**Cordless pool cleaning robot: product brief**

**Who and why**
- For owners of private pools who want floor, walls and waterline cleaned without a hose or mains cable in the water.
- One adult lifts it out, empties it and puts it on charge.

**Cleaning**
- Brushed width at least 350 mm; travel at least 0.4 m/s.
- At least 14 m³/h through a clean filter, holding back grains of 0.2 mm.
- At least 4.5 litres of debris, about 1 kg drained, emptied without tools.
- Notices walls ahead and to its right.

**Size and handling**
- At most 620 mm long, 480 mm wide and 300 mm high; at most 12.5 kg dry.
- Lifted by one hand while still holding water: 180 N.

**Power**
- 18.5 V nominal, at most 100 W, for at least 2.5 hours at that power.
- Charges from our existing 21 V, 3 A charger.

**Environment and safety**
- Chlorinated water up to 35 °C, 3.4 m deep, with grit; sun on the pool's edge.
- Electrical parts to IP68.
- A 12 mm test finger must not reach the pump's moving parts.
- Power and cleaning mode are set with wet hands.

**Business**
- 10,000 a year, a middle-priced product: cost matters, but so do repairs.
- We are a plastics moulder with a hand assembly line. Our tools open in a straight line with side slides, and we have no two-material moulding.

# The design

**What the brief asks of the machine**

- Depth: 3.4 m of water is 0.33 bar, taken as 0.34, on anything sealed.
- Driving: at 0.5 m/s a front of about 0.4 × 0.2 m drags ½ × 1000 × 0.5² × 0.08 × 1.1 = 11 N. Brush drag and the weight left in water come on top.
- Lifting: the dry robot weighs about 108 N, so the 180 N allows for some 7 litres of trapped water.

**1. Flood the body and seal only a core**

Even without the basket's room, a watertight hull of this size encloses about 17 litres and needs 17 kg to sink, against a limit of 12.5 kg. So water fills the body. Motors, battery and electronics share one sealed box, 236 × 151 mm inside; only the brush motor, the sensors and the small indicator panel are sealed separately. Four foam floats trim the robot to about 0.65 kg in water, an estimate to be tested.

**2. Put the pump behind the basket**

From motor to shaft end the pump is 125 mm tall. Stacked on the basket it would break the 300 mm height. Behind it, the robot stays 257 mm high and the basket lifts straight out. A closed well leads filtered water back to the pump, and the jet leaves upward through the handle loop, pressing the robot onto the surface.

**3. Drive two wheels and let tracks turn the others**

Four gearmotors would need two more sealed shafts. Instead each rear wheel carries a 35-groove drum, and a toothed TPU track turns a 19-groove front pulley. The ratio 35/19 = 1.84 suits tyre radii of 82 and 45 mm (1.82), so the tyres scrub by only 1%.

- **Torque:** 2 N m at each rear wheel gives 2 × 2 / 0.082 = 49 N, well above the drag. At 350°/s it takes 12 W from a 20 W, 25:1 gearmotor.
- **Last reduction:** a 17-tooth pinion drives a 60-tooth ring inside the wheel. The sealed shaft carries only 0.57 N m, 1.4 N m at peak, and never the robot's weight. A fixed 10 mm stainless axle carries the wheel.
- **Bearings:** a peak tooth load of 118 N acts 22 mm outside the main bearing, with bearings 19 mm apart. They see 118 × 41/19 = 255 N and 137 N. The 8 mm shaft bends at 118 × 22 / 50 = 52 MPa.
- **Sealing:** two lip seals with grease between them guard each shaft. An Oldham coupling takes up the gearmotor's offset.

**4. Get from floor to wall**

A square tail would lift the rear tyres as the nose rises. The underside therefore climbs at 37° to two idle rollers, and the tyres drive until the nose has risen 36°. Beyond that, brush and jet must take the robot up. This is the design's least certain point.

**5. Put the brush motor inside the brush**

A side drive would take width from the brush. A sealed 15 W tubular motor fits inside the 43 mm aluminium tube, so nine TPE rings brush 390 mm. It gives 0.5 N m, or 13 N at the 38 mm fins. Closed, the tube would lift the nose by about 3 N, so 24 holes flood it.

**6. Size pump and filter together**

- A 60 W motor at 3,000 rpm gives 60/314 = 0.19 N m to a 76 mm, three-bladed impeller in a 78 mm duct.
- Flow through intake and clean basket is estimated at 16 m³/h. Six mesh windows of 44 × 110 mm then see 0.15 m/s.
- The grille leaves 31 cm² open. The jet runs at 1.4 m/s and presses with 4.4 kg/s × 1.4 = 6 N, about the robot's weight in water. Holding on a wall is therefore marginal: just to hang there, the tyres need a friction coefficient of 1, more than wet tiles can be trusted to give. The jet must press harder, on floor and wall alike, through a narrower outlet and an impeller to match; both have to be worked out, at some cost in flow, and checked against the motor's 60 W, since twice the force takes over four times the jet power.
- Grille slots are under 5 mm. Vanes below the duct stand less than 10 mm apart at their inner ends.

**7. Battery and controls**

The 21 V charger fixes five lithium-ion cells in series. Three in parallel give 250 Wh, exactly 2.5 hours with nothing left for ageing; four give 333 Wh. The drives are rated at 115 W together, so the controller must hold what they draw to 95 W; the model so far says only under 100 W. The electronics' 3.3 V, 1 A supply takes up to 3.3/0.85 = 4 W more. The knobs carry magnets that work switches through the plastic, so no control shaft needs a seal. Two potted ultrasonic sensors look ahead and to the right.

**8. Handle and basket**

- The rear shell forms the handle. A cemented liner closes it to a box section, and the flank walls grow from 2.5 to 4.4 mm at its roots. Stress there is estimated at 14 MPa under 180 N.
- The basket holds about 4.8 litres above its step and 0.5 below. Its own handle pulls on the basket's walls, not the cover. A latched bottom door drops the debris.

**Making**

- Shells, lid, deck, hood, wheel covers and end covers: moulded ASA, for sun. Flanks lean so that the shells leave their cores.
- Chassis, well, side grips, basket and impeller: moulded PP-GF30, stiff and indifferent to chlorine.
- Core tub and lid: moulded PBT-GF30, which keeps its size in water; bearing seats are reamed.
- Wheels, pulleys and bushes: moulded acetal, with ring gear and track grooves moulded in.
- Tyres and brush rings: separate TPE mouldings, stretched or pushed on, since we can't mould two materials together.
- Pinions and couplings: sintered. Pump flange and drive shafts: turned. Stub axles: headed.
- Flaps, meshes, pads and films: die cut. Cell links: stamped.
- Bought: motors, cells, bearings, seals, sensors, sockets and screws.

**Cables**

Battery, traction, pump and charge leads stay inside the core. Battery and traction leads lie in loops, so the lid lifts before they are unplugged. Brush, sensor and panel cables use four M8 sockets, keyed by 3, 4 and 5 poles. The brush cable is held high under the hood, clear of the fins.

**Assembly and service**

1. Fit axles, flaps, strips, tail rollers and grips to the chassis, then the brush module.
2. Fit shafts, bearings, seals and gearmotors to the core tub, then the battery. Close the lid with 16 screws and leak-test through its valve.
3. Screw core and well in from below; add floats, impeller and deck.
4. Join the shells, lower them and screw them down.
5. Fit fenders, pinions, wheels and tracks, then basket and lid.

For new brush rings the roller drops out of the hood after both end covers and four end screws.

**Check against the brief**

- Size: met, 556 × 430 × 257 mm over brush, tail rollers and hubs, against 620 × 480 × 300.
- Mass: met, 11 kg against 12.5.
- Brushed width: met, 390 mm against 350.
- Speed: to be tested. The motors give 0.5 m/s, but weight and jet press the tyres down with only about 12 N, against 11 N of drag. That takes a friction coefficient of 0.9 before any brush drag, and still 0.6 at the 0.4 m/s you asked for, so the harder jet is needed here too.
- Debris: volume met, about 5.3 litres against 4.5; emptied through a hand latch, whose hold under 1 kg is to be tested.
- Fineness: not met as drawn. The mesh holds back 0.15 mm, but the well leaves gaps of 0.3 mm round the basket and beside the chassis' wall, up to 0.37 mm round the pump's duct and at least 0.5 mm at the core, wide enough for 0.2 mm grains. Soft rubber lips must close them all, though the basket will then lift less freely, and the one round it must still let air out: about 90 cm² × 2.2 cm = 0.2 litres caught above the mesh windows would take 2 N off the robot's 6 N in water. To be tested with sand.
- Flow: to be tested; estimate 16 m³/h, of which the harder jet may cost no more than 2.
- Floor: to be tested in a tank. Walls and waterline: not met with 6 N of jet force; the harder jet and the tail's transition, the other known risk, are to be tested.
- Walls ahead and to the right: one sensor each; range to be tested.
- Running time: met, 333/100 = 3.3 hours with new cells, against 2.5.
- Voltage and charger: met in voltage, 5 × 3.7 = 18.5 V and 5 × 4.2 = 21 V when full. Please tell us your charger's plug, so that the socket can be matched to it.
- Power: not met by the limit now in the model, which covers only the drives: 100 + 4 = 104 W. Lowered to 95 W, it comes to 95 + 4 = 99 W, to be tested. The pump's rated 4.1 A × 18.5 V = 76 W then leaves 19 W for tracks and brush; whether flow and speed hold together on that has to be worked out with the harder jet.
- Depth, IP68, and life in chlorine, grit and sun: to be tested. Taken as a clamped plate without its ribs, the core lid sees 0.5 × 0.034 × 151²/4² = 24 MPa.
- Heat: to be tested. The pump's driver chip may reach 125 °C in 35 °C water; its losses and their path through the heat pad and lid have to be worked out first.
- Lifting at 180 N: to be tested.
- Finger safety: met, with grille slots under 5 mm and vane gaps under 10 mm against a 12 mm finger.
- Wet-hand controls: to be tested.
- Cost: not costed.
- Tools and repairs: not shown, except for the change of brush rings. Each moulding's pull and slides, and the steps to change a battery or seal, are still to be laid out.

One compromise remains in the battery: leads from the cells to the protection board have no fuse ahead of them. An insulating film over the front cell links guards against a short there. It can't stop a pinched lead from starting a fire, so each lead must get its own fuse at the cell link; room for these has to be worked out.

The model that follows does not yet include the fuses, the harder jet, the rubber lips or the 95 W limit. All four hold up its release: the first for safety, the others because you asked for clean walls, a fine filter and at most 100 W.

design.py (build123d, millimetres) builds the pieces and their assembly, and ends with product, the parts list, where each made piece names the folder of its shop programs. Its other words: bodies: what moves as one, the first standing still; joins: how the copies of a body hold; joints: a tree, each at 0 in the pose drawn; after: joints that move first; holds_by: the pair that keeps a setting, or hand, or load; stops: copies that meet at the end of a range; couples: gears, screws, belts and cables; rolls: how it runs on the floor; cables: drawn only; order: each copy with the way it comes from, and how far; show: about six seconds of the product at work; comes_out: pulls right out; along: threaded on before the wire is fixed; in_place: wound, tied or threaded where it sits; limbs: a latch, tab or flap that bends as part of its piece; yearly: how many are made in a year; spec: the ratings, loads, sizes and flows of such a product; drives: what moves each axis; tools: tool points with their payload. Part 1 of 4:

FILE: design.py
import math
from functools import cache

from build123d import *

# The nose points to -y. Wheel pieces have their axis on z, with z = 0 at SIDE and +z outward.

WALL, DRAFT, FINE = 2.5, 1.0, 0.6  # FINE: the draft of ribs, bosses and bores
GLUE_GAP = 0.1  # on the diameter of a glued seat
CUT, KEEP = Mode.SUBTRACT, Mode.INTERSECT
SIDES = (-1, 1)  # right, left
SMALL = dict(d=2.9, length=9.5, pilot=2.3, clear=3.3, boss=5.8)  # ISO 7049 tapping screws
LARGE = dict(d=3.5, length=13, pilot=2.8, clear=4.0, boss=6.8)

# Axes
SIDE, HUB_FACE = 150, 65
REAR_Y, REAR_R, REAR_TURN = 165, 82, 50
FRONT_Y, FRONT_R = -138, 45
ROLLER_Y, ROLLER_R, ROLLER_TURN = -235, 38, 152
FIN_BEND = 1.2  # how far the floor bends the brush's soft fins
ROLLER_Z = ROLLER_R - FIN_BEND
PUMP_Y = 149

# Skin, in level rows: height, half width, nose, length and fullness of the nose curve, tail, tail corner radius
SKIN = [
    (60, 148.5, -246, 186, 0.78, 279, 40),  # the tail lies behind the wheels
    (88, 146.5, -226, 176, 0.77, 277.5, 40),
    (112, 140, -207.5, 168, 0.76, 274, 44),
    (130, 135, -194, 163, 0.755, 261, 80),
    (148, 130, -180.5, 158, 0.745, 243, 110),
    (166, 125, -167, 154, 0.735, 229, 112),
    (204, 114.5, -138.5, 146, 0.71, 211, 102),
    (256, 100, -99.5, 134, 0.68, 203, 86),
]
SKIRT_Z, NOSE_Z, NOSE_Y, SKIRT_RAMP = 66, 80, -225, (-92, -110)
SEAM_Y, SEAM_GAP, SEAM_LAP = 48, 0.3, 5
TOP_Z, TOP_TILT, TOP_EDGE = 209, 10, 4
TOP = Plane((0, 0, TOP_Z)).rotated((TOP_TILT, 0, 0))
NECK_Y, NECK_TOP, NECK_LOW, DECK_EDGE_Z = 97, 196, 172, 163
HANDLE_RISE = 9  # degrees by which the handle's underside climbs to the rear
UNDER_HANDLE = Plane((0, NECK_Y, NECK_TOP)).rotated((HANDLE_RISE, 0, 0))
HANDLE_HOLE = [(-90, 101, 8), (90, 101, 8), (72, 179, 40), (-72, 179, 40)]
LINER_T, LINER_EDGE, SOLE_Y = 3, 2, NECK_Y + 7  # the handle's sole
LINER_H, TONGUE_X, TONGUE_Y, HANDLE_VENT = 10, 102.5, 58, (18, 192)  # the liner's rims, and its tongues along the flanks
NECK_T, NECK_ZONE = 4.4, [(55, 300), (56.5, 140), (112, 140), (114, 185), (300, 185), (300, 300)]  # the wall is thicker in the handle and its roots
CAP_T, CAP_EDGE, CAP_FRONT, CAP_PEG = 2.5, 1.5, 54, 4
CAP_PEGS = [(100, 76), (87, 147), (30, 188)]  # the rear pair, beside the place where the open lid lies, locates the cap
CAP_CLEAR = 4.8  # the length of the right rear peg's slot, and the holes of the four pegs on the arms
EYE_D, EYE_RIM, EYE_LENGTH = 20, 25, 16
FRONT_EYE, SIDE_EYE = (0, -174, 156), (-107, -127, 158)
BROWS = {FRONT_EYE: (11, 21), SIDE_EYE: (9, 44)}  # flare, depth
DIMPLE_BLEND, BROW_BLEND, SLOT_BLEND = 6, 4, 1
LABEL_W, LABEL_H, LABEL_R, LABEL_Z, LABEL_T, LABEL_SINK = 60, 29, 6, 106, 0.5, 1.4
FRONT_POSTS, REAR_POSTS, POST_Z = [(117, -108), (127, 22)], [(127, 74)], 121
FLANK_SCREW, TAIL_SCREW = (62, 77), (70, 77)  # (y, z) and (x, z)

# Lid and collar. Ovals and the hinge are measured in the tilted top plane
LID_W, LID_FRONT, LID_REAR, LID_FULL = 103, -151, 121, 0.75
# The dome's profile as Bezier points: inset, height, and how each moves for a millimetre of wall
DOME = [(0, -2, 1, -0.2), (0.5, 13, 1, -0.5), (7, 20.5, 0.6, -1), (24, 23.6, 0.2, -1), (45, 27.4, 0.1, -1), (70, 29.3, 0, -1), (96, 29.3, 0, -1)]
COLLAR_W, COLLAR_WALL, COLLAR_FRONT, LID_GAP = 14, 3.6, -3, 0.6
COLLAR_SCREWS = [(94.5, 12), (80, 72)]
HUMP_Y, HUMP_R, HUMP_Z = 70, 30, 257
LID_STEP, LID_VENTS, LID_VENT_D = (1.6, 0.5), (-128, -115), 2  # the step along the collar: width, depth
HINGE_V, HINGE_H, HINGE_R, HINGE_PIN, KNUCKLE, EAR, LID_UP, LID_OPEN = 112, 25, 3.5, 3, 8, 14, 110, 191.45
CATCH_Y, CATCH_D, CATCH_T, CATCH_GAP = -140.5, 6, 3, 0.5  # the magnets that keep the lid shut

# Chassis
FLOOR_Z, FLOOR_T, CHASSIS_T, RIM_Z = 14, 3.8, 3, 72
CHASSIS_W, CHASSIS_FRONT, CHASSIS_REAR, CHASSIS_DRAFT = 144, -183, 274.5, 0.7
RAMP, RAMP_R = 37, 81.3  # the tail's underside climbs at this angle, so far from the rear axle
TAIL_ROLLER, TAIL_ROLLER_D, TAIL_ROLLER_L, JOURNAL_D, JOURNAL_L = (92, 273.8, 71), 18, 16, 4, 4.5  # they carry the tail from floor to wall
BULKHEAD = [(122, NOSE_Z - 0.5), (106, 96), (84, 114), (50, 128), (0, 131)]  # (x, z) under the nose
INTAKE_Y, INTAKE_W, INTAKE_L, INTAKE_FLARE = -39, 140, 70, 40  # the mouth flares by this angle
DRAIN, DRAIN_D, DRAIN_T = (70, -157), 34, 1.5
STRIP_Y, BRUSH_Y, STRIP_L, STRIP_T, STRIP_Z = 18, 30, 200, 2, 8
STRIP = STRIP_L, FLOOR_Z - 2, 1  # length, height and corner radius
SPRUE_Y = 60
RAIL_X, RAIL_Z, RAIL_Y = 183, 19, (-84, 40)
AXLE_BOSS, AXLE_SEAT, AXLE_INNER, GUSSET_X, GUSSET_AT = 18, 153, 140.3, 123.9, 11
BILGE, BILGE_D = (116, -163), 12  # holes that flood and drain the body
GRIP_X, GRIP_Y, GRIP_Z, GRIP_ARM, GRIP_BAR = 207, (-91, 53), (47, 74), 18, 15
GRIP_ROOT, GRIP_SCREW_X = 110, 130
FENDER_R, FENDER_ARC, FENDER_OUT, FENDER_CORNER, SHROUD_R, SHROUD_ARC = 90, (73, 129), 63, 8, 72, (146, 212)
GUIDE_GAP, GUIDE_H = (115, 245), 8.3  # the rib that keeps the track on the rear drum
FENDER_SCREWS = [(112, 52), (165, 28), (214, 52)]

# Wheels and track
AXLE_D, AXLE_END, COLLAR_AF, COLLAR_T, STUD_L = 10, 40.4, 15, 3, 26
STUD_D, STUB_HOLE, SHAFT_HOLE = 8, (12, 15), (9, 11)  # M8 stud; depths of thread and drill for M5 and M3
BUSH_D, BUSH_L, BUSH_FLANGE, BUSH_T, HUB_D, HUB_Z = 14, 8.5, 18, 1.5, 19, (7.7, 38.5)
CRUSH, CRUSH_RIBS = 0.15, 8  # on each bush
TRACK_STRETCH, TYRE_STRETCH = 1.3, 0.025  # on the drums' radius (30 N in each run of the 95 A track), and as a share of the rims'
TRACK_Z, TRACK_T, TRACK_TEETH, TOOTH_H, LUG_H, LUG_L = (11, 31), 3, 78, 3, 4.5, 8
REAR_GROOVES, FRONT_GROOVES = 35, 19
REAR_TYRE_Z, REAR_RIM_R, COVER_R, DISH_R, DISH_DEPTH = (37, 62), 74.3, 75.5, 57, 16
COVER_SCREWS, COVER_SCREW_R, COVER_SEAT = 6, 55, 47.5
FRONT_TYRE_Z, FRONT_RIM_R, HUB_R, WELL_D, TREADS = (35, 62), 37.3, 38.5, 30, 40
HUB_SCREWS, HUB_SCREW_R, HUB_SEAT = 3, 22, 36
MODULE, BACKLASH, RING_TEETH, PINION_TEETH, GEAR_Z, PINION_Z, PINION_AT = 1.5, 0.5, 60, 17, (9.2, 19), (9.2, 17.2), 216

# Traction shaft, by distance from the middle plane
SHAFT_D, SHAFT_FLAT, SHAFT_X, SHAFT_SHOULDER, SHAFT_COLLAR = 8, 3, (107, 163.8), 157, 10
INNER_BEARING = dict(d=16, width=5, x=119.5, seat=16, race=10.6)  # 688, free to slide in its reamed seat
INNER_FLOAT = 0.5
OUTER_BEARING = dict(d=19, width=6, x=138, seat=18.96, race=11.5)  # 698, pressed against its shoulder
SHAFT_SEAL, SHAFT_SEAL_X, SHAFT_BOSS_D, SHAFT_BOSS_X = (20, 5), (145, 151), 26, 156  # two 8 x 20 x 5 seals with grease between them
GEARBOX, GEARBOX_X, MOTOR_D, MOTOR_END = 38, (64, 94), 34, 29
COUPLING_X, COUPLING_D, COUPLING_WEB, TANG, COUPLING_FLOAT = (97.2, 114.8), 16, 2, 5, 0.6
CLAMP_X, CLAMP_SPAN, CLAMP_Z, CLAMP_PAD, CLAMP_PAD_T, CLAMP_SQUEEZE = 77, 26.5, 50, (22, 30, 2), 2, 0.4

# Sealed core
CORE_W, CORE_Y, CORE_R, CORE_Z, CORE_T = 118, (103, 254), 14, (21, 104), 3.8
FLANGE_W, FLANGE_T, CORE_LID_T, CORD, GROOVE_AT, GROOVE_W, GROOVE_H, SCREWS_AT = 13, 4, 4, 2.5, 3.2, 3.1, 2, 8.6
CORE_FEET, CORE_FOOT_H, CORE_RAMP_R = [(42, 112), (85, 195)], 9, 77.6
SENSOR_SOCKET, ROLLER_SOCKET, PANEL_SOCKET, AIR_VALVE, SPEAKER = (103, 124), (-103, 152), (103, 152), (-78, 140), (50, 128)
LID_RIB_X, LID_RIB_Y, LID_RIB_H = 62, 197, 7
SOCKET, SOCKET_Z, TURRET_D = (70, 238), 148, 32
PORT_SEAT, PORT_SEAT_H = 15.9, 1.15  # counterbores for the 12 x 1.5 O-rings
PUMP_D, PUMP_Z, PUMP_HOLES, PUMP_PILOT = 48, (42, 100), 21, (20, 3)
PUMP_PLATE_D, PUMP_WINDOW, PUMP_BOSS_D, PUMP_BOSS_Z, PUMP_SEAL, PUMP_RING = 52, 38, 26, 122, (16, 7), (42, 2)  # two 8 x 16 x 7 seals; O-ring 42 x 2
CELL_D, CELL_L, CELL_PITCH, CELL_COLUMNS, CELL_Y, CELL_Z = 21.4, 70, 22.7, 10, 177, 77  # 21700 cells in their sleeves, 21.2 to 21.55 across
CELL_SEAT, CELL_GRIP = 21.6, 21.15  # the seat, and the circle inside its crush ribs
HOLDER_H, HOLDER_DEPTH, HOLDER_LIP, BUS_T, BUS_H, PAD_X, PAD_T = 47.6, 8, 1.2, 0.3, 32, 96, 3
BOARD_L, BOARD_W, BOARD_T, BOARD_Y, BOARD_Z, BOARD_HOLES, BOARD_GAP = 176, 66, 1.6, 137.5, 95, (83, 28), 27  # BOARD_GAP: half the cut-out round the pump motor

BUS_R, BUS_SLOT, BUS_HOLE, PAD = 2, (8, 1.5), 6, (14, CELL_L, 2)
GUARD_X, GUARD_W, GUARD_L, GUARD_T = 42, 24, 44, 3.5
TAPS = [(-1, 0.5, 2.2, 66), (1, 8.5, 2.2, 70), (1, 1.5, 1, 83), (-1, 3.5, 1, 88), (1, 5.5, 1, CELL_Z), (-1, 7.5, 1, 88)]  # the pack's leads: end, column, diameter, height
FILM_T, FILM_LAP, FILM_HOLE = 0.25, 0.5, 7  # the insulator between these leads and the bus plates
# Plug families: pitch, what the housing adds to it, depth, and height when mated
XH, PH, VH, XT30 = (dict(pitch=p, rim=r, depth=d, high=h) for p, r, d, h in ((2.5, 2.4, 5.8, 9.8), (2, 1.9, 4.5, 8), (3.96, 0, 8.5, 16.5), (5, 0.2, 5.2, 20)))
FRONT_ROW, REAR_ROW = 110, 165
MOTOR_PLUG, SENSOR_PLUG, BATTERY_PLUG = (45, FRONT_ROW), (69, FRONT_ROW), (-20, FRONT_ROW)
PUMP_PLUG, ROLLER_PLUG, PANEL_PLUG, CHARGE_PLUG, SPEAKER_PLUG = (-41, REAR_ROW), (-67, REAR_ROW), (67, REAR_ROW), (37, 164), (50, 154)  # the last two lie on top; their leads leave here
HEAT_PAD, HEAT_PAD_W, HEAT_PAD_T = (-42, 149), 25, 10  # squeezed between board and lid, it leads the heat of the pump's bridge to the water

# Pump and deck
IMPELLER_D, IMPELLER_Z, IMPELLER_HUB, BLADES, BLADE_T = 76, (138, 158), 26, 3, 2
BLADE_CHORD, BLADE_EDGE, BLADE_Z = (-11, 12), 0.6, 147  # the chord runs from the nose to the trailing edge
BLADE_PITCH = {6: 40, 11: 40, 18: 40, 28: 36, 39: 27}  # by radius; it eases toward the tip
DECK_Z, DECK_W, DECK_Y, DECK_R, DECK_SKIRT = 169, 120.6, (92, 227.5), 109, 159
DUCT_D, DUCT_Z, GRILLE_SCREW, VANES = 78, 137, 47, 20
GRILLE_HUB, GRILLE_RINGS, GRILLE_BAR, GRILLE_SPOKES = 15, 3, 1.4, 7  # slots under 5 wide
DECK_POSTS, DECK_FOOT = [(72, 110), (74, 176)], 118
KNOB, KNOB_D, KNOB_H, KNOB_TURN, KNOB_MAGNET, MAGNET_D, MAGNET_T = (42, 203), 22, 11, 90, 7.3, 4, 2
PANEL_LEAD_X = 46
PANEL_L, PANEL_W, PANEL_H, PANEL_T, PANEL_SCREW, LAMPS, LAMP_PITCH = 108, 22, 12, 1.5, (60, 198), 8, 6

# Hood and roller
HOOD_X, HOOD_TOP_X, HOOD_Z, HOOD_INNER = 200, 190, 99, 197
HOOD = [(-260, 70), (-251, HOOD_Z, 5), (-231, HOOD_Z, 4), (-227, 79.5), (-192.3, 72, 40), (-191.5, 26)]
END_COVER = [(-185, 18, 5), (-200, 42, 30), (-208, 70, 22), (-243, 84.5, 30), (-261, 73, 8), (-262, 24, 20), (-244, 13.5, 18), (-214, 13.5, 30)]
END_COVER_H, END_SCREW, END_PEGS = 14.5, (204, -224), [(-252, 62), (-207, 33)]
HOOD_EDGE, HOOD_GROOVES, HOOD_GROOVE_Z = 3, [(-172, -84), (-60, 60), (84, 172)], 73.5
HOOD_VENTS, HOOD_VENT = [(29, -241), (116, -241)], (8, 2)
LUG_X, LUG_W, LUG_Z, ARM_X = 68, 8, (89, 101), 146.5
LUG_BORE_Z, CABLE_SLOT_Y, CABLE_SLOT_Z = 93.5, -243, (73.5, 80.5)  # the brush cable's way
HOOD_RIBS, HOOD_RIB_Z = (-40, 40, 108, 155), 88
CABLE_RIBS, CABLE_GRIP, CABLE_Z = (-174, -108), 2.7, 91.5  # the 3 mm brush cable is pressed into a slot in each, high above the fins
HOOD_SCREWS = [(96, 46), (96, 68)]  # (x, z)
TUBE_D, TUBE_T, TUBE_L, KEYS, KEY_W, KEY_H = 43, 2.5, 390, 3, 3, 1.3
RINGS, SLEEVE_D, FINS, TAB_L = 9, 48.5, 14, 24
FLOOD_D, FLOOD_NOTCH, FLOOD_JOINTS = 6, 7, 4  # holes under the middle joints of the rings flood and drain the tube; none lets grit in beside the motor
ROLLER_MOTOR_D, ROLLER_MOTOR_L, ROLLER_HOLES, DOG_BORE, DOG_L, ROLLER_BUSH_L = 32, 105, 10, 16, 20, 12

# Basket well: the closed room between the basket and the pump
WELL_W, WELL_FRONT, WELL_BACK, WELL_R = 103, -146, 89.6, 71
WELL = [(-WELL_W, WELL_FRONT, WELL_R), (WELL_W, WELL_FRONT, WELL_R), (WELL_W, WELL_BACK - 10), (WELL_W - 10, WELL_BACK), (10 - WELL_W, WELL_BACK), (-WELL_W, WELL_BACK - 10)]
WELL_SINK, WELL_GAP, WELL_SCREWS = 9, 0.3, [(105.6, 72), (92.6, -160)]
SNOUT_Z, SUMP_W, SUMP_Y, SUMP_Z = 151.5, 90, -176, 41

# Floats, which trim the robot to sink level and climb walls
RIGHT_FLOAT = [(-70, 18), (12, 18), (12, 85), (64, 85), (64, 138), (53, 138), (53, 160), (-82, 160), (-97, 134), (-97, 76), (-70, 76)]  # (y, z); the larger one lifts the roller motor
LEFT_FLOAT = [(-70, 18), (12, 18), (12, 128), (-70, 128)]
TAIL_FLOAT = [(-122, 164), (-83, 164), (-83, 199.5), (39, 199.5), (39, 209), (53, 209), (53, 254), (-122, 254)]  # (x, y), round the deck's post and the panel's lead
SIDE_FLOAT_X, NOSE_FLOAT_W, NOSE_FLOAT_Z, TAIL_FLOAT_Z = 139.5, 60, 128, 151
SPIKE_D, SPIKE_L, SPIKE_GRIP = 5.4, 30, 0.6  # each float is pushed on two spikes
SIDE_SPIKES, NOSE_SPIKES, TAIL_SPIKES = [(120, -55), (120, -3)], [(-35, -162), (35, -162)], [(-82, 215), (0, 215)]

# Basket
BASKET = [(-84, -133, 50), (84, -133, 50), (84, 82, 57), (-84, 82, 57)]
BASKET_T, BASKET_Z, BASKET_DRAFT, BASKET_TOP = 2, 21, 0.7, 225
FOOT, FOOT_Z, HOOP_H = [(-77.5, -122, 46), (77.5, -122, 46), (77.5, 71, 53), (-77.5, 71, 53)], (49, 53), 9  # the stepped-in foot, which the bottom's hoop closes round
DOOR_HINGE, DOOR_KNUCKLE, DOOR_EAR, DOOR_OPEN = (76, 31), 20, 25, 141.8
LATCH_W, LATCH_T, LATCH_Z, LATCH_GAP, LATCH_PRESS, APRON_W = 20, 1.8, (38, 47), 0.3, 7, 36
WINDOW_W, WINDOW_Z, WINDOW_Y, SCREEN_LAP, SCREEN_T = 44, (60, 170), (-56, -2), 4, 0.3
CLIP_Y, CLIP_W, BARB, THROAT_Z, THROAT_BARS, FLAP_T, FLAP_SCREWS = (-64, 14), 16, 0.6, 47, (-35, 0, 35), 1.5, (-50, 0, 50)
BAIL_V, BAIL_X, BAIL_L, BAIL_W, BAIL_T, BAIL_PIN, BAIL_GRIP = -22, 84.1, 72, 10, 5, 4.8, 52
FINGER_DISH, BLEED_D, COVER_BLEEDS = (30, -112, -76, 9), 4, [(8, 72), (24, 72)]  # the dish: half width, front, rear, depth


def tan(degrees):
    return math.tan(math.radians(degrees))


def polar(r, degrees, about=(0, 0)):
    return about[0] + r * math.cos(math.radians(degrees)), about[1] + r * math.sin(math.radians(degrees))


def both(*places):
    """Each place and its mirror image across the middle plane."""
    return [(s * p[0], *p[1:]) for p in places for s in SIDES]


def rect(x0, x1, y0, y1, r=0):
    return [(x0, y0, r), (x1, y0, r), (x1, y1, r), (x0, y1, r)]


def centred(length, width, r):
    return rect(-length / 2, length / 2, -width / 2, width / 2, r)


def outline(corners, grow=0.0):
    """A closed wire through corners (x, y) or (x, y, radius), moved outward by grow."""
    points = [Vector(c[0], c[1]) for c in corners]
    way = math.copysign(1, sum(a.cross(b).Z for a, b in zip(points, points[1:] + points[:1])))
    spans = []
    for k, p in enumerate(points):
        a, b = (p - points[k - 1]).normalized(), (points[(k + 1) % len(points)] - p).normalized()
        p = p + Vector(a.Y + b.Y, -a.X - b.X) * (way * grow / (1 + a.dot(b)))
        r = corners[k][2] if len(corners[k]) > 2 else 0
        r = r and max(r + grow * way * math.copysign(1, a.cross(b).Z), 0.2)
        half = math.acos(max(-1, min(1, a.dot(b)))) / 2
        spans.append((p - a * r * math.tan(half), r and p + (b - a).normalized() * r * (1 / math.cos(half) - 1), p + b * r * math.tan(half)))
    edges = []
    for k, (start, middle, end) in enumerate(spans):
        if isinstance(middle, Vector):
            edges.append(Edge.make_three_point_arc(start, middle, end))
        edges.append(Edge.make_line(end, spans[(k + 1) % len(spans)][0]))
    return Wire(edges)


def prism(corners, z0, z1, draft=0.0, grow=0.0, on=Plane.XY):
    """The outline at z0, drawn to z1 and narrowing by draft on the way."""
    if not draft:
        return on * Solid.extrude(Pos(0, 0, z0) * Face(outline(corners, grow)), (0, 0, z1 - z0))
    return on * Solid.make_loft([Pos(0, 0, z0) * outline(corners, grow), Pos(0, 0, z1) * outline(corners, grow - abs(z1 - z0) * tan(draft))], ruled=True)


def slab(x0, x1, y0, y1, z0, z1, on=Plane.XY):
    return on * Solid.make_box(abs(x1 - x0), abs(y1 - y0), abs(z1 - z0), Plane((min(x0, x1), min(y0, y1), min(z0, z1))))


def turned(profile, at=(0, 0), on=Plane.XY):
    """A profile of (radius, z) or (radius, z, corner radius), revolved about the z axis through at."""
    return on * (Pos(*at) * Solid.revolve(Plane.XZ * Face(outline(profile)), 360, Axis.Z))


def peg(d, z0, z1, draft=0.0, at=(0, 0), on=Plane.XY):
    """A round of diameter d at z0 that narrows by draft toward z1."""
    return turned([(0, z0), (d / 2, z0), (d / 2 - abs(z1 - z0) * tan(draft), z1), (0, z1)], at, on)


def pilot(screw, z0, z1, at=(0, 0), on=Plane.XY):
    """A tapping screw's cored hole with its lead-in, from the mouth at z0."""
    r, way = screw["pilot"] / 2, math.copysign(1, z1 - z0)
    return turned([(0, z0 - way * 0.1), (r + 0.5, z0 - way * 0.1), (r + 0.05, z0 + way * 0.4), (r + 0.05 - abs(z1 - z0) * tan(FINE), z1), (0, z1)], at, on)


def facing(at, normal, x_dir=None):
    return Plane(at, x_dir=x_dir or ((0, 1, 0) if abs(Vector(normal).X) > 0.9 else (1, 0, 0)), z_dir=normal)


def top_z(y, above=0.0):
    return TOP_Z + y * tan(TOP_TILT) + above / math.cos(math.radians(TOP_TILT))


def skin_row(z):
    """The row at any height, on curves through the given rows that never overshoot them."""
    rates = [[(v - u) / (b[0] - a[0]) for u, v in zip(a, b)] for a, b in zip(SKIN, SKIN[1:])]
    slopes = [rates[0], *([2 * p * q / (p + q) if p * q > 0 else 0 for p, q in zip(a, b)] for a, b in zip(rates, rates[1:])), rates[-1]]
    k = max(0, min(len(SKIN) - 2, sum(row[0] <= z for row in SKIN) - 1))
    h = SKIN[k + 1][0] - SKIN[k][0]
    t = (z - SKIN[k][0]) / h
    return [(1 + 2 * t) * (1 - t) ** 2 * a + t * (1 - t) ** 2 * h * p + t * t * (3 - 2 * t) * b + t * t * (t - 1) * h * q for a, b, p, q in zip(SKIN[k], SKIN[k + 1], slopes[k], slopes[k + 1])]


def skin_ring(z, inset):
    """The level outline at z, a wall of inset further in, as the Bezier points of its nose, flanks, corners and tail."""
    sizes = lambda row: (row[1], -row[2], row[5], (row[1] + row[5] - 2 * row[6]) / math.sqrt(2) + row[6])
    row = skin_row(z)
    w, nose, tail, corner = (v - inset * math.hypot(1, (b - a) / 2) for v, a, b in zip(sizes(row), sizes(skin_row(z - 1)), sizes(skin_row(z + 1))))
    r, waist, full = ((w + tail) / math.sqrt(2) - corner) / (math.sqrt(2) - 1), row[2] + row[3], row[4]
    pull = r * (1 - 4 * (math.sqrt(2) - 1) / 3)
    left = [[(0, -nose), (full * w, -nose), (w, waist - full * (nose + waist)), (w, waist)], [(w, waist), (w, tail - r)], [(w, tail - r), (w, tail - pull), (w - pull, tail), (w - r, tail)]]
    right = [[(-x, y) for x, y in curve[::-1]] for curve in left[::-1]]
    return [[Vector(x, y, z) for x, y in curve] for curve in (*left, [(w - r, tail), (r - w, tail)], *right)]


@cache
def cone(inset=0.0):
    """The body's flanks, lofted from row to row, before the top plane cuts them off."""
    faces = [Face(Wire([Edge.make_bezier(*curve) for curve in skin_ring(row[0], inset)])) for row in (SKIN[0], SKIN[-1])]
    for low, high in zip(SKIN, SKIN[1:]):
        for a, b, c, d in zip(*(skin_ring(low[0] + (high[0] - low[0]) * k / 3, inset) for k in range(4))):
            inner = lambda *curves: [(p * -5 + q * 18 - r * 9 + s * 2) / 6 for p, q, r, s in zip(*curves)]
            faces.append(Face.make_bezier_surface([a, inner(a, b, c, d), inner(d, c, b, a), d]))
    return Solid(Shell(faces)).fix()


def under_top(h=0.0):
    """All that lies below the tilted top plane, raised by h."""
    return slab(-250, 250, -400, 400, -300, h, on=TOP)


def top_face(solid):
    return solid.faces().filter_by(GeomType.PLANE).sort_by(Axis.Z)[-1]


@cache
def skin():
    """The whole body as one solid."""
    with BuildPart() as body:
        add(cone())
        add(under_top(), mode=KEEP)
        fillet(top_face(body.part).edges(), TOP_EDGE)
    return body.part.solid()


def under_skirt():
    """All that lies below the shells' lower edge."""
    return prism([(320, SKIRT_Z), (SKIRT_RAMP[0], SKIRT_Z), (SKIRT_RAMP[1], NOSE_Z), (NOSE_Y - 0.5, NOSE_Z), (NOSE_Y, 100), (-290, 100), (-290, 20), (320, 20)], -200, 200, on=Plane.YZ)


def under_ramp(r):
    """All that lies below the tail's ramp, r from the rear axle."""
    return slab(-250, 250, -200, 200, -200, -r, on=Plane((0, REAR_Y, REAR_R)).rotated((RAMP, 0, 0)))


def lid_oval(inset):
    """The lid's oval as four Bezier quarters of (x, v), inset from its rim."""
    middle, half = (LID_FRONT + LID_REAR) / 2, (LID_REAR - LID_FRONT) / 2
    a, b = LID_W - inset, half - inset - (half - LID_W) * (max(inset - 24, 0) / (LID_W - 24)) ** 2
    quarter = [(a, 0), (a, LID_FULL * b), (LID_FULL * a, b), (0, b)]
    return [[(sx * x, middle + sy * y) for x, y in quarter[::sx * sy]] for sx, sy in ((1, 1), (-1, 1), (-1, -1), (1, -1))]


def lid_prism(inset, h, draft):
    """The lid's oval at h above the top plane, drawn upright and widening upward by draft."""
    level = lambda z: Wire([Edge.make_bezier(*[(x, TOP.from_local_coords((x, v, h)).Y, z) for x, v in quarter]) for quarter in lid_oval(inset - (z - 235) * tan(draft))])
    return Solid.make_loft([level(150), level(280)], ruled=True)


@cache
def dome(inset=0.0):
    """Lid and collar as one solid, reaching below the top plane; with inset, the room inside."""
    rings = [[[(x, v, h + inset * down) for x, v in quarter] for quarter in lid_oval(edge + inset * inward)] for edge, h, inward, down in DOME]
    patches = [Face.make_bezier_surface([ring[k] for ring in span]) for span in (rings[:4], rings[3:]) for k in range(4)]
    caps = [Face(Wire([Edge.make_bezier(*quarter) for quarter in ring])) for ring in (rings[0], rings[-1])]
    return TOP * Solid(Shell(patches + caps)).fix()


def hump(inset=0.0):
    """The round boss at the rear of the lid, which flares into the dome."""
    r, z = HUMP_R - inset, HUMP_Z - inset
    return turned([(0, z), (r, z, 0 if inset else 1), (r + 3.5, z - 9, 9), (r + 24, z - 18), (r + 24, z - 24 - inset), (0, z - 24 - inset)], (0, HUMP_Y))


def eye_plane(eye):
    return facing(eye, (0, -1, 0) if eye == FRONT_EYE else (-1, 0, 0), (0, 0, 1))


def brow(eye):
    """The swelling round a sensor, where its upright face stands out of the sloping shell."""
    r, (flare, depth) = EYE_RIM / 2, BROWS[eye]
    return turned([(0, 0), (r, 0, 1.5), (r + flare / 4, -depth * 0.4, 30), (r + flare, -depth), (0, -depth)], on=eye_plane(eye))


def dimple(eye, grow=0.0):
    """The hollow in front of a sensor, where its face lies inside the shell."""
    r = EYE_RIM / 2 + grow
    return turned([(0, -1.5 - grow), (r + 2.5 - grow / 5, -1.5 - grow, 3 + grow), (r + 6, 7, 20), (r + 15, 24), (0, 24)], on=eye_plane(eye))


def dimple_web():
    # fills the shell's inside above the side sensor's hollow, so that the mould's core can leave
    (x, y, z), r = SIDE_EYE, EYE_RIM / 2 + WALL
    return prism([(x + 1.6 + WALL, y), (x + 1.6 + WALL, y + r + 2.2, 5), (x - 7, y + r + 6.2), (x - 7, y)], z - 0.5, z + 36, -FINE)


def notch():
    """The gap between handle and deck, open to the rear."""
    return prism([(NECK_Y, NECK_TOP, 3), (NECK_Y + 1, NECK_LOW, 10), (NECK_Y + 30, DECK_EDGE_Z, 30), (320, DECK_EDGE_Z - 4), (320, NECK_TOP + (320 - NECK_Y) * tan(HANDLE_RISE))], -160, 160, on=Plane.YZ)


def label_plane():
    """The floor of the label's recess in the nose."""
    lean = Vector(0, -10, skin_row(LABEL_Z + 5)[2] - skin_row(LABEL_Z - 5)[2]).normalized()
    return facing(Vector(0, skin_row(LABEL_Z)[2], LABEL_Z) - lean * LABEL_SINK, lean)


def upright_notch(y, width, z, x0, x1):
    """A gap in the skirt up to z that widens downward."""
    return prism([(y - width / 2 - 0.8, z - 40), (y + width / 2 + 0.8, z - 40), (y + width / 2, z, 3), (y - width / 2, z, 3)], x0, x1, on=Plane.YZ)


def d_hole(z0, z1, play=0.0, on=Plane.XY):
    """The 8 mm shaft with its flat, which faces +x."""
    return peg(SHAFT_D + play, z0, z1, on=on) - slab(SHAFT_FLAT + play / 2, SHAFT_D, -SHAFT_D, SHAFT_D, z0, z1, on=on)


def tang_flats(z0, z1, turn=0):
    """What is milled off a shaft's end to leave its tang."""
    return [Rot(0, 0, turn) * slab(s * TANG / 2, s * SHAFT_D, -SHAFT_D, SHAFT_D, z0, z1) for s in SIDES]


def gear(teeth, tip, root, backlash, z):
    """The outline at z of involute teeth between two radii, one of them on +x, each thinner by backlash."""
    pitch = MODULE * teeth / 2
    base = pitch * math.cos(math.radians(20))
    roll = lambda r: math.degrees(math.tan(a := math.acos(min(base / r, 1))) - a)
    half = lambda r: 90 / teeth - math.degrees(backlash / 2 / pitch) + roll(pitch) - roll(r)
    edges, radii = [], (root, (root + tip) / 2, tip)
    for k in range(teeth):
        a = 360 * k / teeth
        edges += [
            Edge.make_three_point_arc(*(polar(r, a - half(r)) for r in radii)),
            Edge.make_three_point_arc(*(polar(tip, a + s * half(tip)) for s in (-1, 0, 1))),
            Edge.make_three_point_arc(*(polar(r, a + half(r)) for r in radii[::-1])),
            Edge.make_three_point_arc(*(polar(root, b) for b in (a + half(root), a + 180 / teeth, a + 360 / teeth - half(root))))]
    return Pos(0, 0, z) * Wire(edges)


def track_layout():
    """Tooth pitch, pitch radii of the two pulleys, and the directions in which the upper and the lower run leave them."""
    span, slope = math.hypot(REAR_Y - FRONT_Y, REAR_R - FRONT_R), math.degrees(math.atan2(REAR_R - FRONT_R, REAR_Y - FRONT_Y))
    pitch = 12
    for _ in range(30):
        rear, front = (n * pitch / 2 / math.pi for n in (REAR_GROOVES, FRONT_GROOVES))
        spread = math.asin((rear - front) / span)
        pitch = (2 * span * math.cos(spread) + math.pi * (rear + front) + 2 * spread * (rear - front)) / TRACK_TEETH
    return pitch, rear, front, slope + 90 + math.degrees(spread), slope - 90 - math.degrees(spread)


TRACK_PITCH, REAR_PITCH_R, FRONT_PITCH_R, UPPER, LOWER = track_layout()
REAR, FRONT = (REAR_Y, REAR_R), (FRONT_Y, FRONT_R)
RUN = math.dist(polar(REAR_PITCH_R, UPPER, REAR), polar(FRONT_PITCH_R, UPPER, FRONT))
FIRST_TOOTH = math.radians(REAR_TURN - LOWER) * REAR_PITCH_R
FRONT_TURN = UPPER + math.degrees((FIRST_TOOTH - math.radians(UPPER - LOWER) * REAR_PITCH_R - RUN) % TRACK_PITCH / FRONT_PITCH_R)
PINION = polar(MODULE * (RING_TEETH - PINION_TEETH) / 2, PINION_AT, REAR)
PINION_TURN = PINION_AT + (REAR_TURN - PINION_AT) * RING_TEETH / PINION_TEETH


def on_track(s):
    """The place (y, z) at s along the track's pitch line, and the direction that points outward there."""
    s %= TRACK_PITCH * TRACK_TEETH
    for r, centre, a0, a1, r_next, next_centre in ((REAR_PITCH_R, REAR, LOWER, UPPER, FRONT_PITCH_R, FRONT), (FRONT_PITCH_R, FRONT, UPPER, LOWER + 360, REAR_PITCH_R, REAR)):
        wrap = math.radians(a1 - a0) * r
        if s <= wrap:
            return polar(r, a0 + math.degrees(s / r), centre), a0 + math.degrees(s / r)
        if s <= wrap + RUN + 1e-6:
            return tuple(p + (q - p) * (s - wrap) / RUN for p, q in zip(polar(r, a1, centre), polar(r_next, a1, next_centre))), a1
        s -= wrap + RUN


def drum_grooves(pitch_r, grooves, root, end):
    """The grooves for the track's teeth, which widen from a drum's root to its free end."""
    r = pitch_r - TRACK_T / 2
    groove = prism([(r - TOOTH_H - 0.1, -2.7), (r + 2, -4.5), (r + 2, 4.5), (r - TOOTH_H - 0.1, 2.7)], root, end, -FINE)
    return [place * groove for place in PolarLocations(0, grooves).local_locations]


def rib(a, b, z0, z1, t=1.8):
    """A rib from a to b, t thick at its root z0."""
    side = Vector(b[1] - a[1], a[0] - b[0]).normalized() * t / 2
    return prism([(p[0] + s * side.X, p[1] + s * side.Y) for p, s in ((a, 1), (b, 1), (b, -1), (a, -1))], z0, z1, FINE)


def spikes(places, z):
    return [peg(SPIKE_D, z, z + SPIKE_L, DRAFT, at) for at in places]


def spike_holes(places, z):
    return [peg(SPIKE_D - SPIKE_GRIP, z, z + SPIKE_L + 1, DRAFT, at) for at in places]


def boss(screw, root, mouth, at=(0, 0), on=Plane.XY):
    """A screw boss that is widest at its root."""
    return peg(screw["boss"], mouth, root, -FINE, at, on)


# ---- Shells, lid and handle


def basket_plan(z):
    """How much the basket's outline has grown at height z."""
    return (z - BASKET_TOP) * tan(BASKET_DRAFT)


def hatch():
    """The opening in the shells' top through which the basket goes."""
    return prism(BASKET, 175, 235, -DRAFT, grow=0.6)


def collar_pad_z(y):
    return top_z(y) - 4.5


def shell_room(posts, screws, more=()):
    """The room inside a shell, less the bosses that stand on the chassis posts and the pads under the collar's screws."""
    with BuildPart() as room:
        add(cone(WALL))
        add(under_top(-WALL), mode=KEEP)
        add([rib(at, (at[0] * 1.15, at[1] * (1.1 if at[1] < 0 else 1)), 150, POST_Z + 1, 2) for at in both(*posts)], mode=CUT)
        add([boss(LARGE, 180, POST_Z, at) for at in both(*posts)], mode=CUT)
        add([peg(8.6, top_z(at[1]) + 2, collar_pad_z(at[1]), DRAFT, at) for at in both(*screws)], mode=CUT)
        add(list(more), mode=CUT)
    return room.part


def shell_holes(posts, screws):
    return [pilot(LARGE, POST_Z, POST_Z + 26, at) for at in both(*posts)] + [peg(LARGE["clear"], 200, 240, at=at) for at in both(*screws)]


@cache
def make_front_shell():
    eyes = (FRONT_EYE, SIDE_EYE)
    magnet_seat = peg(CATCH_D + 3.5, top_z(CATCH_Y) + 1, catch_z() - CATCH_T - 1.6, DRAFT, (0, CATCH_Y))
    with BuildPart() as part:
        add(skin())
        # sensor ports and slots for the hood's lugs, blended into the skin, and the label's recess
        ports = [step for eye in eyes for step in ((dimple(eye), CUT, DIMPLE_BLEND), (brow(eye), Mode.ADD, BROW_BLEND))]
        for shape, mode, radius in ports + [(lug_slot(s * LUG_X), CUT, SLOT_BLEND) for s in SIDES]:
            before = part.part
            add(shape, mode=mode)
            fillet(new_edges(before, shape, combined=part.part), radius)
        add(slab(-200, 200, -300, SEAM_Y + SEAM_LAP, 0, 300), mode=KEEP)
        add(prism(rect(-LABEL_W / 2, LABEL_W / 2, -LABEL_H / 2, LABEL_H / 2, LABEL_R), 0, 3, -56, grow=0.3, on=label_plane()), mode=CUT)
        add(shell_room(FRONT_POSTS, COLLAR_SCREWS[:1], [magnet_seat, dimple_web(), *(dimple(eye, WALL) for eye in eyes)]), mode=CUT)
        add([peg(EYE_D + GLUE_GAP, 1, -BROWS[eye][1] - 4, on=eye_plane(eye)) for eye in eyes], mode=CUT)
        add([under_skirt(), hatch()], mode=CUT)
        add(peg(CATCH_D + 3.5, top_z(CATCH_Y) - 1.5, catch_z(), DRAFT, (0, CATCH_Y)))
        # tongue under the rear shell
        add(slab(-200, 200, SEAM_Y - SEAM_GAP / 2, 70, 0, 300) - (cone(1.35) & slab(-200, 200, 0, 80, 78, 202)), mode=CUT)
        # gaps for the side grips, and holes
        add(grip_gaps(), mode=CUT)
        add(shell_holes(FRONT_POSTS, COLLAR_SCREWS[:1]) + [peg(CATCH_D + GLUE_GAP, catch_z() - CATCH_T, catch_z() + 3, at=(0, CATCH_Y))], mode=CUT)
    return part.part


def grip_gaps():
    return [upright_notch(y, GRIP_ARM + 1, GRIP_Z[1] + 0.5, -200, 200) for y in grip_arms()]


def grip_arms():
    return GRIP_Y[0] + GRIP_ARM / 2, GRIP_Y[1] - GRIP_ARM / 2


def catch_z():
    return top_z(CATCH_Y) + 0.9


def lug_slot(x):
    half = LUG_W / 2 + 1
    return prism([(x - half - 0.6, 70), (x + half + 0.6, 70), (x + half, LUG_Z[1] + 1.5, 2), (x - half, LUG_Z[1] + 1.5, 2)], 190, 240, on=Plane.XZ)


def skirt_gaps():
    """Where the grips, the drive shafts' bosses with the rear axles, and the tail rollers pass the rear shell's skirt."""
    x, y, z = TAIL_ROLLER
    rollers = [Rot(0, 0, 90) * upright_notch(s * x, TAIL_ROLLER_L + 1.4, z + TAIL_ROLLER_D / 2 + 2, y - 10, y + 20) for s in SIDES]
    return [grip_gaps()[1], upright_notch(PINION[0], SHAFT_BOSS_D + 1, PINION[1] + SHAFT_BOSS_D / 2 + 1, -200, 200), upright_notch(REAR_Y, 28, REAR_R + 12, -200, 200), *rollers]


def skirt_screws():
    """Where the heads of the rear shell's four level screws bear, facing outward."""
    flank, tail = skin_row(FLANK_SCREW[1])[1] - 0.6, skin_row(TAIL_SCREW[1])[5] - 0.6
    return [facing((s * flank, *FLANK_SCREW), (s, 0, 0)) for s in SIDES] + [facing((s * TAIL_SCREW[0], tail, TAIL_SCREW[1]), (0, 1, 0)) for s in SIDES]


def skirt_screw_hole(seat):
    return turned([(0, -5), (SMALL["clear"] / 2, -5), (SMALL["clear"] / 2, 0), (3.5, 0), (4.5, 3), (0, 3)], on=seat)


def charge_hole():
    return peg(TURRET_D, 120, 165, -DRAFT, SOCKET)


def top_hole(d, at, length=None):
    """An upright hole through the shell's top; with a length, a slot along x."""
    with BuildPart() as hole:
        with BuildSketch(Plane((*at, top_z(at[1]) - 5))):
            if length:
                SlotOverall(length, d)
            else:
                Circle(d / 2)
        extrude(amount=7)
    return hole.part


def handle_hole(grow=0.0, draft=1.5):
    return prism(HANDLE_HOLE, 250, 185, draft, grow)


@cache
def make_rear_shell():
    with BuildPart() as part:
        add(skin())
        add(slab(-200, 200, SEAM_Y + SEAM_GAP / 2, 300, SKIRT_Z, 300), mode=KEEP)
        add(shell_room(REAR_POSTS, COLLAR_SCREWS[1:], [handle_hole(WALL), prism(NECK_ZONE, -200, 200, on=Plane.YZ) - cone(NECK_T)]), mode=CUT)
        add(handle_hole(), mode=CUT)
        add(notch(), mode=CUT)
        add(slab(-100, 100, 90, 190, 180, NECK_TOP), mode=CUT)
        add(hatch(), mode=CUT)
        # rebate for the front shell's tongue
        add(cone(1.15) & slab(-200, 200, 40, SEAM_Y + SEAM_LAP + SEAM_GAP, 50, 202.5), mode=CUT)
        add(skirt_gaps(), mode=CUT)
        add(shell_holes(REAR_POSTS, COLLAR_SCREWS[1:]), mode=CUT)
        add([skirt_screw_hole(seat) for seat in skirt_screws()], mode=CUT)
        # a close hole and a slot in line with it locate the handle cap; its other pegs stand clear
        *arms, right, left = both(*CAP_PEGS)
        add([top_hole(CAP_PEG, left), top_hole(CAP_PEG, right, CAP_CLEAR)] + [top_hole(CAP_CLEAR, at) for at in arms], mode=CUT)
        # holes for the air in the handle and the charge plug
        add([top_hole(CAP_PEG, HANDLE_VENT), charge_hole()], mode=CUT)
    return part.part


def make_label():
    with BuildPart() as part:
        with BuildSketch():
            RectangleRounded(LABEL_W, LABEL_H, LABEL_R)
        extrude(amount=LABEL_T)
    return part.part


def cap_outline():
    """The whole flat top of the body, as thick as the handle's cap."""
    return Solid.extrude(top_face(skin()), TOP.z_dir * CAP_T)


def cap_groove(grow=0.0):
    """It lets the air out of the handle, beside the place where the open lid lies."""
    x, y = HANDLE_VENT
    return prism(rect(x - CAP_PEG / 2, x + CAP_PEG / 2, y, 220), 0, 0.8 + grow, 15, grow, TOP)


@cache
def make_handle_cap():
    with BuildPart() as part:
        add(cap_outline())
        add(slab(-200, 200, CAP_FRONT, 300, 200, 300), mode=KEEP)
        add(lid_prism(-LID_GAP, 0, DRAFT), mode=CUT)
        add(prism([(-94.8, 80, 9), (94.8, 80, 9), *HANDLE_HOLE[2:]], 250, 215, 1.5, grow=-0.2), mode=CUT)
        # rounded for the hand, and for the open lid that lies on it
        fillet(part.faces().filter_by(TOP).sort_by(Axis(TOP.origin, TOP.z_dir))[-1].edges().filter_by_position(Axis.Y, CAP_FRONT + 1, 300), CAP_EDGE)
        for x, y in both(*CAP_PEGS):
            z = top_z(y)
            add(turned([(0, z + 1.2), (CAP_PEG / 2 - 0.05, z + 1.2), (CAP_PEG / 2 - 0.12, z - 4), (CAP_PEG / 2 - 0.5, z - 4.8), (0, z - 4.8)], (x, y)))
        add(cap_groove(), mode=CUT)
    return part.part


def handle_layer(low, high, front):
    """All that lies between two heights above the handle's underside, behind y = front."""
    return slab(-200, 200, -100, 200, low, high, on=UNDER_HANDLE) & slab(-200, 200, front, 300, 100, 300)


@cache
def make_handle_liner():
    """The handle's lower half. Bonded in, it closes the loop to a box section, and its tongues carry the pull past the notch into the flanks."""
    fit = WALL + GLUE_GAP / 2
    with BuildPart() as part:
        # sole, rounded for the fingers
        add(handle_layer(-LINER_T, 0, TONGUE_Y) & cone())
        add(handle_hole(), mode=CUT)
        fillet(part.faces().filter_by(UNDER_HANDLE).sort_by(Axis.Z)[0].edges().filter_by_position(Axis.Y, TONGUE_Y + 1, 300), LINER_EDGE)
        add(slab(-200, 200, 0, SOLE_Y, 100, 300), mode=CUT)
        # rims and tongues
        between_tongues = prism(rect(-TONGUE_X, TONGUE_X, 0, SOLE_Y), 170, 240, -FINE)
        add((handle_layer(-LINER_T, LINER_H, TONGUE_Y) & cone(NECK_T + GLUE_GAP / 2)) - handle_hole(fit) - between_tongues)
        add((handle_layer(1, LINER_H + 1, TONGUE_Y - 1) & liner_trough()) - handle_hole(fit + 0.4, -1), mode=CUT)
    return part.part


def liner_trough():
    """The room inside the liner's outer rim, which widens upward."""
    rim = (cone(NECK_T + 1.6) & slab(-200, 200, -100, 200, -LINER_H, LINER_H, on=UNDER_HANDLE)).faces().filter_by(UNDER_HANDLE).sort_by(Axis.Z)[-1]
    return Solid.make_loft([Pos(0, 0, 5) * rim.outer_wire(), Pos(0, 0, -20) * rim.outer_wire().offset_2d(-25 * tan(DRAFT))], ruled=True)


def hinge_plane():
    """On the lid's hinge line: the sketch is (y, z) about the axis, and the normal is +x."""
    return Plane(TOP.from_local_coords((0, HINGE_V, HINGE_H)), x_dir=(0, 1, 0), z_dir=(1, 0, 0))


def collar_zone(gap):
    """The part of the dome that stays on the shell when the lid opens."""
    return prism(rect(-200, 200, COLLAR_FRONT - gap, 200), 190, 270, DRAFT) - lid_prism(COLLAR_W + gap, 21, DRAFT)


def lid_step():
    """A shallow step along the lid's seam with the collar, which ends at the hump."""
    return (collar_zone(LID_GAP + LID_STEP[0]) & slab(-200, 200, COLLAR_FRONT, 200, 190, 270)) - dome(LID_STEP[1]) - hump()

@cache
def make_lid():
    with BuildPart() as part:
        add(dome())
        add(hump())
        add(dome(WALL), mode=CUT)
        add(hump(WALL), mode=CUT)
        add(under_top(), mode=CUT)
        add(collar_zone(LID_GAP), mode=CUT)
        add(lid_step(), mode=CUT)
        add([peg(LID_VENT_D, top_z(y), HUMP_Z, at=(0, y)) for y in LID_VENTS], mode=CUT)
        # hinge ears, and the gap between them
        add(slab(-HINGE_R - 0.3, 10, -10, 10, -KNUCKLE - 0.3, KNUCKLE + 0.3, on=hinge_plane()), mode=CUT)
        for s in SIDES:
            add(prism([(-12, -HINGE_R), (HINGE_R, -HINGE_R, HINGE_R - 0.1), (HINGE_R, HINGE_R, HINGE_R - 0.1), (-12, HINGE_R)], s * (KNUCKLE + 0.3), s * EAR, on=hinge_plane()))
        add(peg(HINGE_PIN + 0.2, -EAR, EAR, on=hinge_plane()), mode=CUT)
        # boss for the magnet
        add(peg(CATCH_D + 3.5, catch_z() + 25, catch_z() + CATCH_GAP, FINE, (0, CATCH_Y)) & dome(1.2))
        add(peg(CATCH_D + GLUE_GAP, catch_z(), catch_z() + CATCH_GAP + CATCH_T, at=(0, CATCH_Y)), mode=CUT)
        add(peg(CATCH_D - 1, catch_z(), catch_z() + 12, DRAFT, (0, CATCH_Y)), mode=CUT)
    return part.part


def knuckle_cores(grow=0.0):
    """The knuckle is hollow under its pin."""
    y, z = hinge_plane().origin.Y, hinge_plane().origin.Z
    return [prism(rect(x - 2.2, x + 2.2, y - 1.6, y + 1.6, 0.5), z - 14, z - HINGE_R + grow, FINE, grow) for x in (-3.5, 3.5)]


@cache
def make_lid_collar():
    hinge = hinge_plane()
    with BuildPart() as part:
        add(dome())
        # knuckle between the lid's ears
        add(prism([(-HINGE_R - 0.15, -12), (HINGE_R + 0.15, -12), (HINGE_R, HINGE_R, HINGE_R - 0.1), (-HINGE_R, HINGE_R, HINGE_R - 0.1)], -KNUCKLE, KNUCKLE, on=hinge))
        add([dome(COLLAR_WALL), *knuckle_cores()], mode=CUT)
        for at in both(*COLLAR_SCREWS):
            add(boss(LARGE, top_z(at[1]) + 25, top_z(at[1]) - 1, at) & dome(1.2))
        add(under_top(), mode=CUT)
        add(collar_zone(0), mode=KEEP)
        for at in both(*COLLAR_SCREWS):
            add(pilot(LARGE, top_z(at[1]) - 0.5, top_z(at[1]) + 10, at), mode=CUT)
        add(peg(HINGE_PIN - 0.08, -KNUCKLE, KNUCKLE, on=hinge), mode=CUT)
    return part.part


# ---- Wheels, tracks and fenders

PINION_HUB, PINION_RECESS, SLIP = 13, 17, 0.06
PINION_SEAT, STUB_L, STUB_SHANK = SHAFT_X[1] - SIDE + 0.2, AXLE_END - (AXLE_SEAT - SIDE), AXLE_SEAT - AXLE_INNER - 0.05
COUPLING_FLOORS = [sum(COUPLING_X) / 2 + s * (COUPLING_WEB / 2 - 0.1) for s in SIDES]
COLLAR_X, TANG_X = (INNER_BEARING["x"] + INNER_BEARING["width"], OUTER_BEARING["x"]), (COUPLING_X[0] - 0.2, COUPLING_X[1] + 0.2)


def hub_tube(root):
    """Adds the tube that takes the two bushes; it is widest at root."""
    add([peg(HUB_D + 0.6, root, end, FINE) for end in HUB_Z if end != root])


def hub_bore():
    r, (z0, z1) = BUSH_D / 2, HUB_Z
    return turned([(0, z0), (r + 0.4, z0), (r, z0 + 0.4), (r, z0 + BUSH_L - 2), (r - 0.15, (z0 + z1) / 2), (r, z1 - BUSH_L + 2), (r, z1 - 0.4), (r + 0.4, z1), (0, z1)])


@cache
def make_rear_wheel():
    web, step, drum_end = GEAR_Z[1], REAR_TYRE_Z[0] - WALL, TRACK_Z[0] - 2
    inside = REAR_PITCH_R - TRACK_T / 2 - TOOTH_H - 2.2
    ring_r = MODULE * RING_TEETH / 2
    with BuildPart() as part:
        # drum for the track, with its web
        add(peg(2 * (REAR_PITCH_R + TRACK_STRETCH) - TRACK_T, step, drum_end, FINE))
        # flange and rim for the tyre
        add(turned([(0, step), (REAR_RIM_R + 3, step), (REAR_RIM_R + 3, step + WALL), (REAR_RIM_R + 0.2, step + WALL), (REAR_RIM_R - 0.1, REAR_TYRE_Z[1]),
                    (REAR_RIM_R - 2.3, REAR_TYRE_Z[1]), (REAR_RIM_R - 2.6, step + WALL, 1), (0, step + WALL)]))
        add([peg(2 * inside, web, drum_end, -DRAFT), peg(2 * inside - 0.6, web + WALL, step + WALL, -DRAFT)], mode=CUT)
        # ring gear
        add(peg(2 * ring_r + 9.5, web, GEAR_Z[0], FINE))
        drafts = {z: (z - sum(PINION_Z) / 2) * tan(FINE) for z in GEAR_Z}
        gaps = [gear(RING_TEETH, ring_r + 1.45 * MODULE - less, ring_r - 0.8 * MODULE - less, 2.2 * less - BACKLASH / 2, z) for z, less in drafts.items()]
        add([Solid.make_loft(gaps, ruled=True), *drum_grooves(REAR_PITCH_R, REAR_GROOVES, step, drum_end)], mode=CUT)
        # hub, and ribs and bosses for the cover
        hub_tube(web + 1)
        with PolarLocations(0, COVER_SCREWS):
            add([rib((HUB_D / 2 - 1, 0), (inside + 0.5, 0), web + WALL, step - 1, 1.6), boss(SMALL, web + WALL, COVER_SEAT, (COVER_SCREW_R, 0))])
            add([pilot(SMALL, COVER_SEAT, COVER_SEAT - 10, (COVER_SCREW_R, 0)), peg(3.4, web, COVER_SEAT - 10, DRAFT, (COVER_SCREW_R, 0))], mode=CUT)
        # holes between the ribs flood the drum
        with PolarLocations(COVER_SCREW_R, COVER_SCREWS, start_angle=180 / COVER_SCREWS):
            add(peg(7, web, web + WALL), mode=CUT)
        add(hub_bore(), mode=CUT)
    return part.part


def dish(inset=0.0):
    """The rear cover's face as a solid of revolution; with inset, its inner side."""
    z = HUB_FACE - inset
    with BuildPart() as part:
        with BuildSketch(Plane.XZ):
            with BuildLine():
                Bezier((0, z - DISH_DEPTH), (DISH_R * 0.5, z - DISH_DEPTH), (DISH_R * 0.88 + inset / 3, z - DISH_DEPTH * 0.65), (DISH_R + inset / 2, z))
                Polyline((DISH_R + inset / 2, z), (COVER_R + inset, z), (COVER_R + inset, 30), (0, 30), (0, z - DISH_DEPTH))
            make_face()
        revolve(axis=Axis.Z)
    return part.part


@cache
def make_rear_cover():
    rim = REAR_TYRE_Z[1]
    with BuildPart() as part:
        add(dish())
        fillet(part.edges().filter_by(GeomType.CIRCLE).group_by(Axis.Z)[-1].sort_by(SortBy.RADIUS)[-1], 1.5)
        add(dish(HUB_FACE - rim), mode=CUT)
        # spigot in the rim
        add(turned([(REAR_RIM_R - 5.4, rim), (REAR_RIM_R - 3.2, rim), (REAR_RIM_R - 3.4, rim - 4), (REAR_RIM_R - 5.2, rim - 4)]))
        # screw pockets and the drain hole
        with PolarLocations(COVER_SCREW_R, COVER_SCREWS):
            add(turned([(0, COVER_SEAT), (5.3, COVER_SEAT), (5.8, rim - 1.5), (5.6, HUB_FACE - 0.3, 1), (0, HUB_FACE - 0.3)]))
            add([peg(6.6, COVER_SEAT + WALL, HUB_FACE + 1, -1.5), peg(SMALL["clear"], COVER_SEAT, HUB_FACE)], mode=CUT)
        add(peg(8, 40, 60), mode=CUT)
    return part.part


def make_rear_tyre():
    """A tyre has its bore as moulded and its tread as fitted."""
    (z0, z1), bore = REAR_TYRE_Z, REAR_RIM_R * (1 - TYRE_STRETCH)
    with BuildPart() as part:
        with BuildSketch(Plane.XZ):
            add(Face(outline([(bore, z0), (REAR_R, z0, 2.5), (REAR_R, z1, 4), (bore, z1)])))
        revolve(axis=Axis.Z)
    return part.part


@cache
def make_front_pulley():
    base, top = HUB_Z[0], FRONT_TYRE_Z[0] - 1
    inside = FRONT_PITCH_R - TRACK_T / 2 - TOOTH_H - 2.2
    with BuildPart() as part:
        add(peg(2 * FRONT_PITCH_R + 7, base, base + WALL))
        add(peg(2 * (FRONT_PITCH_R + TRACK_STRETCH) - TRACK_T, base + WALL, top, FINE))
        add(peg(2 * inside - 0.3, base + WALL, top, -FINE), mode=CUT)
        hub_tube(base)
        # wells for the hub's screws
        with PolarLocations(HUB_SCREW_R, HUB_SCREWS):
            add(peg(11.4, base + WALL, HUB_SEAT, DRAFT))
            add([peg(7.4, base, HUB_SEAT - WALL, DRAFT), peg(SMALL["clear"], base, HUB_SEAT)], mode=CUT)
        add([hub_bore(), *drum_grooves(FRONT_PITCH_R, FRONT_GROOVES, base + WALL, top)], mode=CUT)
    return part.part


@cache
def make_front_hub():
    face, lip, r, well = HUB_FACE, FRONT_TYRE_Z[1], FRONT_RIM_R, WELL_D / 2
    with BuildPart() as part:
        with BuildSketch(Plane.XZ):
            add(Face(outline([
                (HUB_D / 2 + 0.2, HUB_SEAT), (well + 1.9, HUB_SEAT, 2), (well + 2.4, face - 4.5, 1), (r - 2.6, face - 4.5, 1), (r - 2.3, FRONT_TYRE_Z[0]), (r - 0.1, FRONT_TYRE_Z[0]),
                (r + 0.2, lip), (HUB_R, lip), (HUB_R, face, 1.5), (HUB_R - 4, face, 2), (HUB_R - 7, face - 2, 4), (well, face - 1.2, 1.5), (well - 0.5, HUB_SEAT + WALL), (HUB_D / 2 + 0.2, HUB_SEAT + WALL)])))
        revolve(axis=Axis.Z)
        with PolarLocations(HUB_SCREW_R, HUB_SCREWS):
            add(boss(SMALL, face - 4, HUB_SEAT, (0, 0)))
            add(pilot(SMALL, HUB_SEAT, HUB_SEAT + 23), mode=CUT)
    return part.part


@cache
def make_front_tyre():
    (z0, z1), bore = FRONT_TYRE_Z, FRONT_RIM_R * (1 - TYRE_STRETCH)
    middle, half = (z0 + z1) / 2, (z1 - z0) / 2 + 1
    chevron = [(-3.5, -half), (-1.5, -half), (3.5, 0), (-1.5, half), (-3.5, half), (1.5, 0)]
    with BuildPart() as part:
        with BuildSketch(Plane.XZ):
            add(Face(outline([(bore, z0), (FRONT_R, z0, 2.5), (FRONT_R, z1, 4), (bore, z1)])))
        revolve(axis=Axis.Z)
        with PolarLocations(0, TREADS):
            add(prism(chevron, FRONT_R - 1.1, FRONT_R + 0.3, -40, grow=-0.45, on=Plane.YZ.shift_origin((0, 0, middle))), mode=CUT)
    return part.part


def make_wheel_bush():
    """A light press fit whose crush ribs take up the moulds' scatter; the axle's collar or washer stands behind the flange."""
    bore, r = AXLE_D / 2 + 0.12, BUSH_D / 2 + 0.04
    with BuildPart() as part:
        with BuildSketch(Plane.XZ):
            Polygon((bore + 0.3, 0), (BUSH_FLANGE / 2, 0), (BUSH_FLANGE / 2, BUSH_T), (r, BUSH_T), (r, BUSH_L - 1), (r - 0.4, BUSH_L - 0.5), (bore + 0.3, BUSH_L - 0.5), (bore, BUSH_L - 0.8), (bore, 0.3), align=None)
        revolve(axis=Axis.Z)
        with PolarLocations(BUSH_D / 2 + CRUSH - 0.6, CRUSH_RIBS):
            add(turned([(0, BUSH_T), (0.6, BUSH_T), (0.6, BUSH_L - 2.5), (0.3, BUSH_L - 1.5), (0, BUSH_L - 1.5)]))
    return part.part
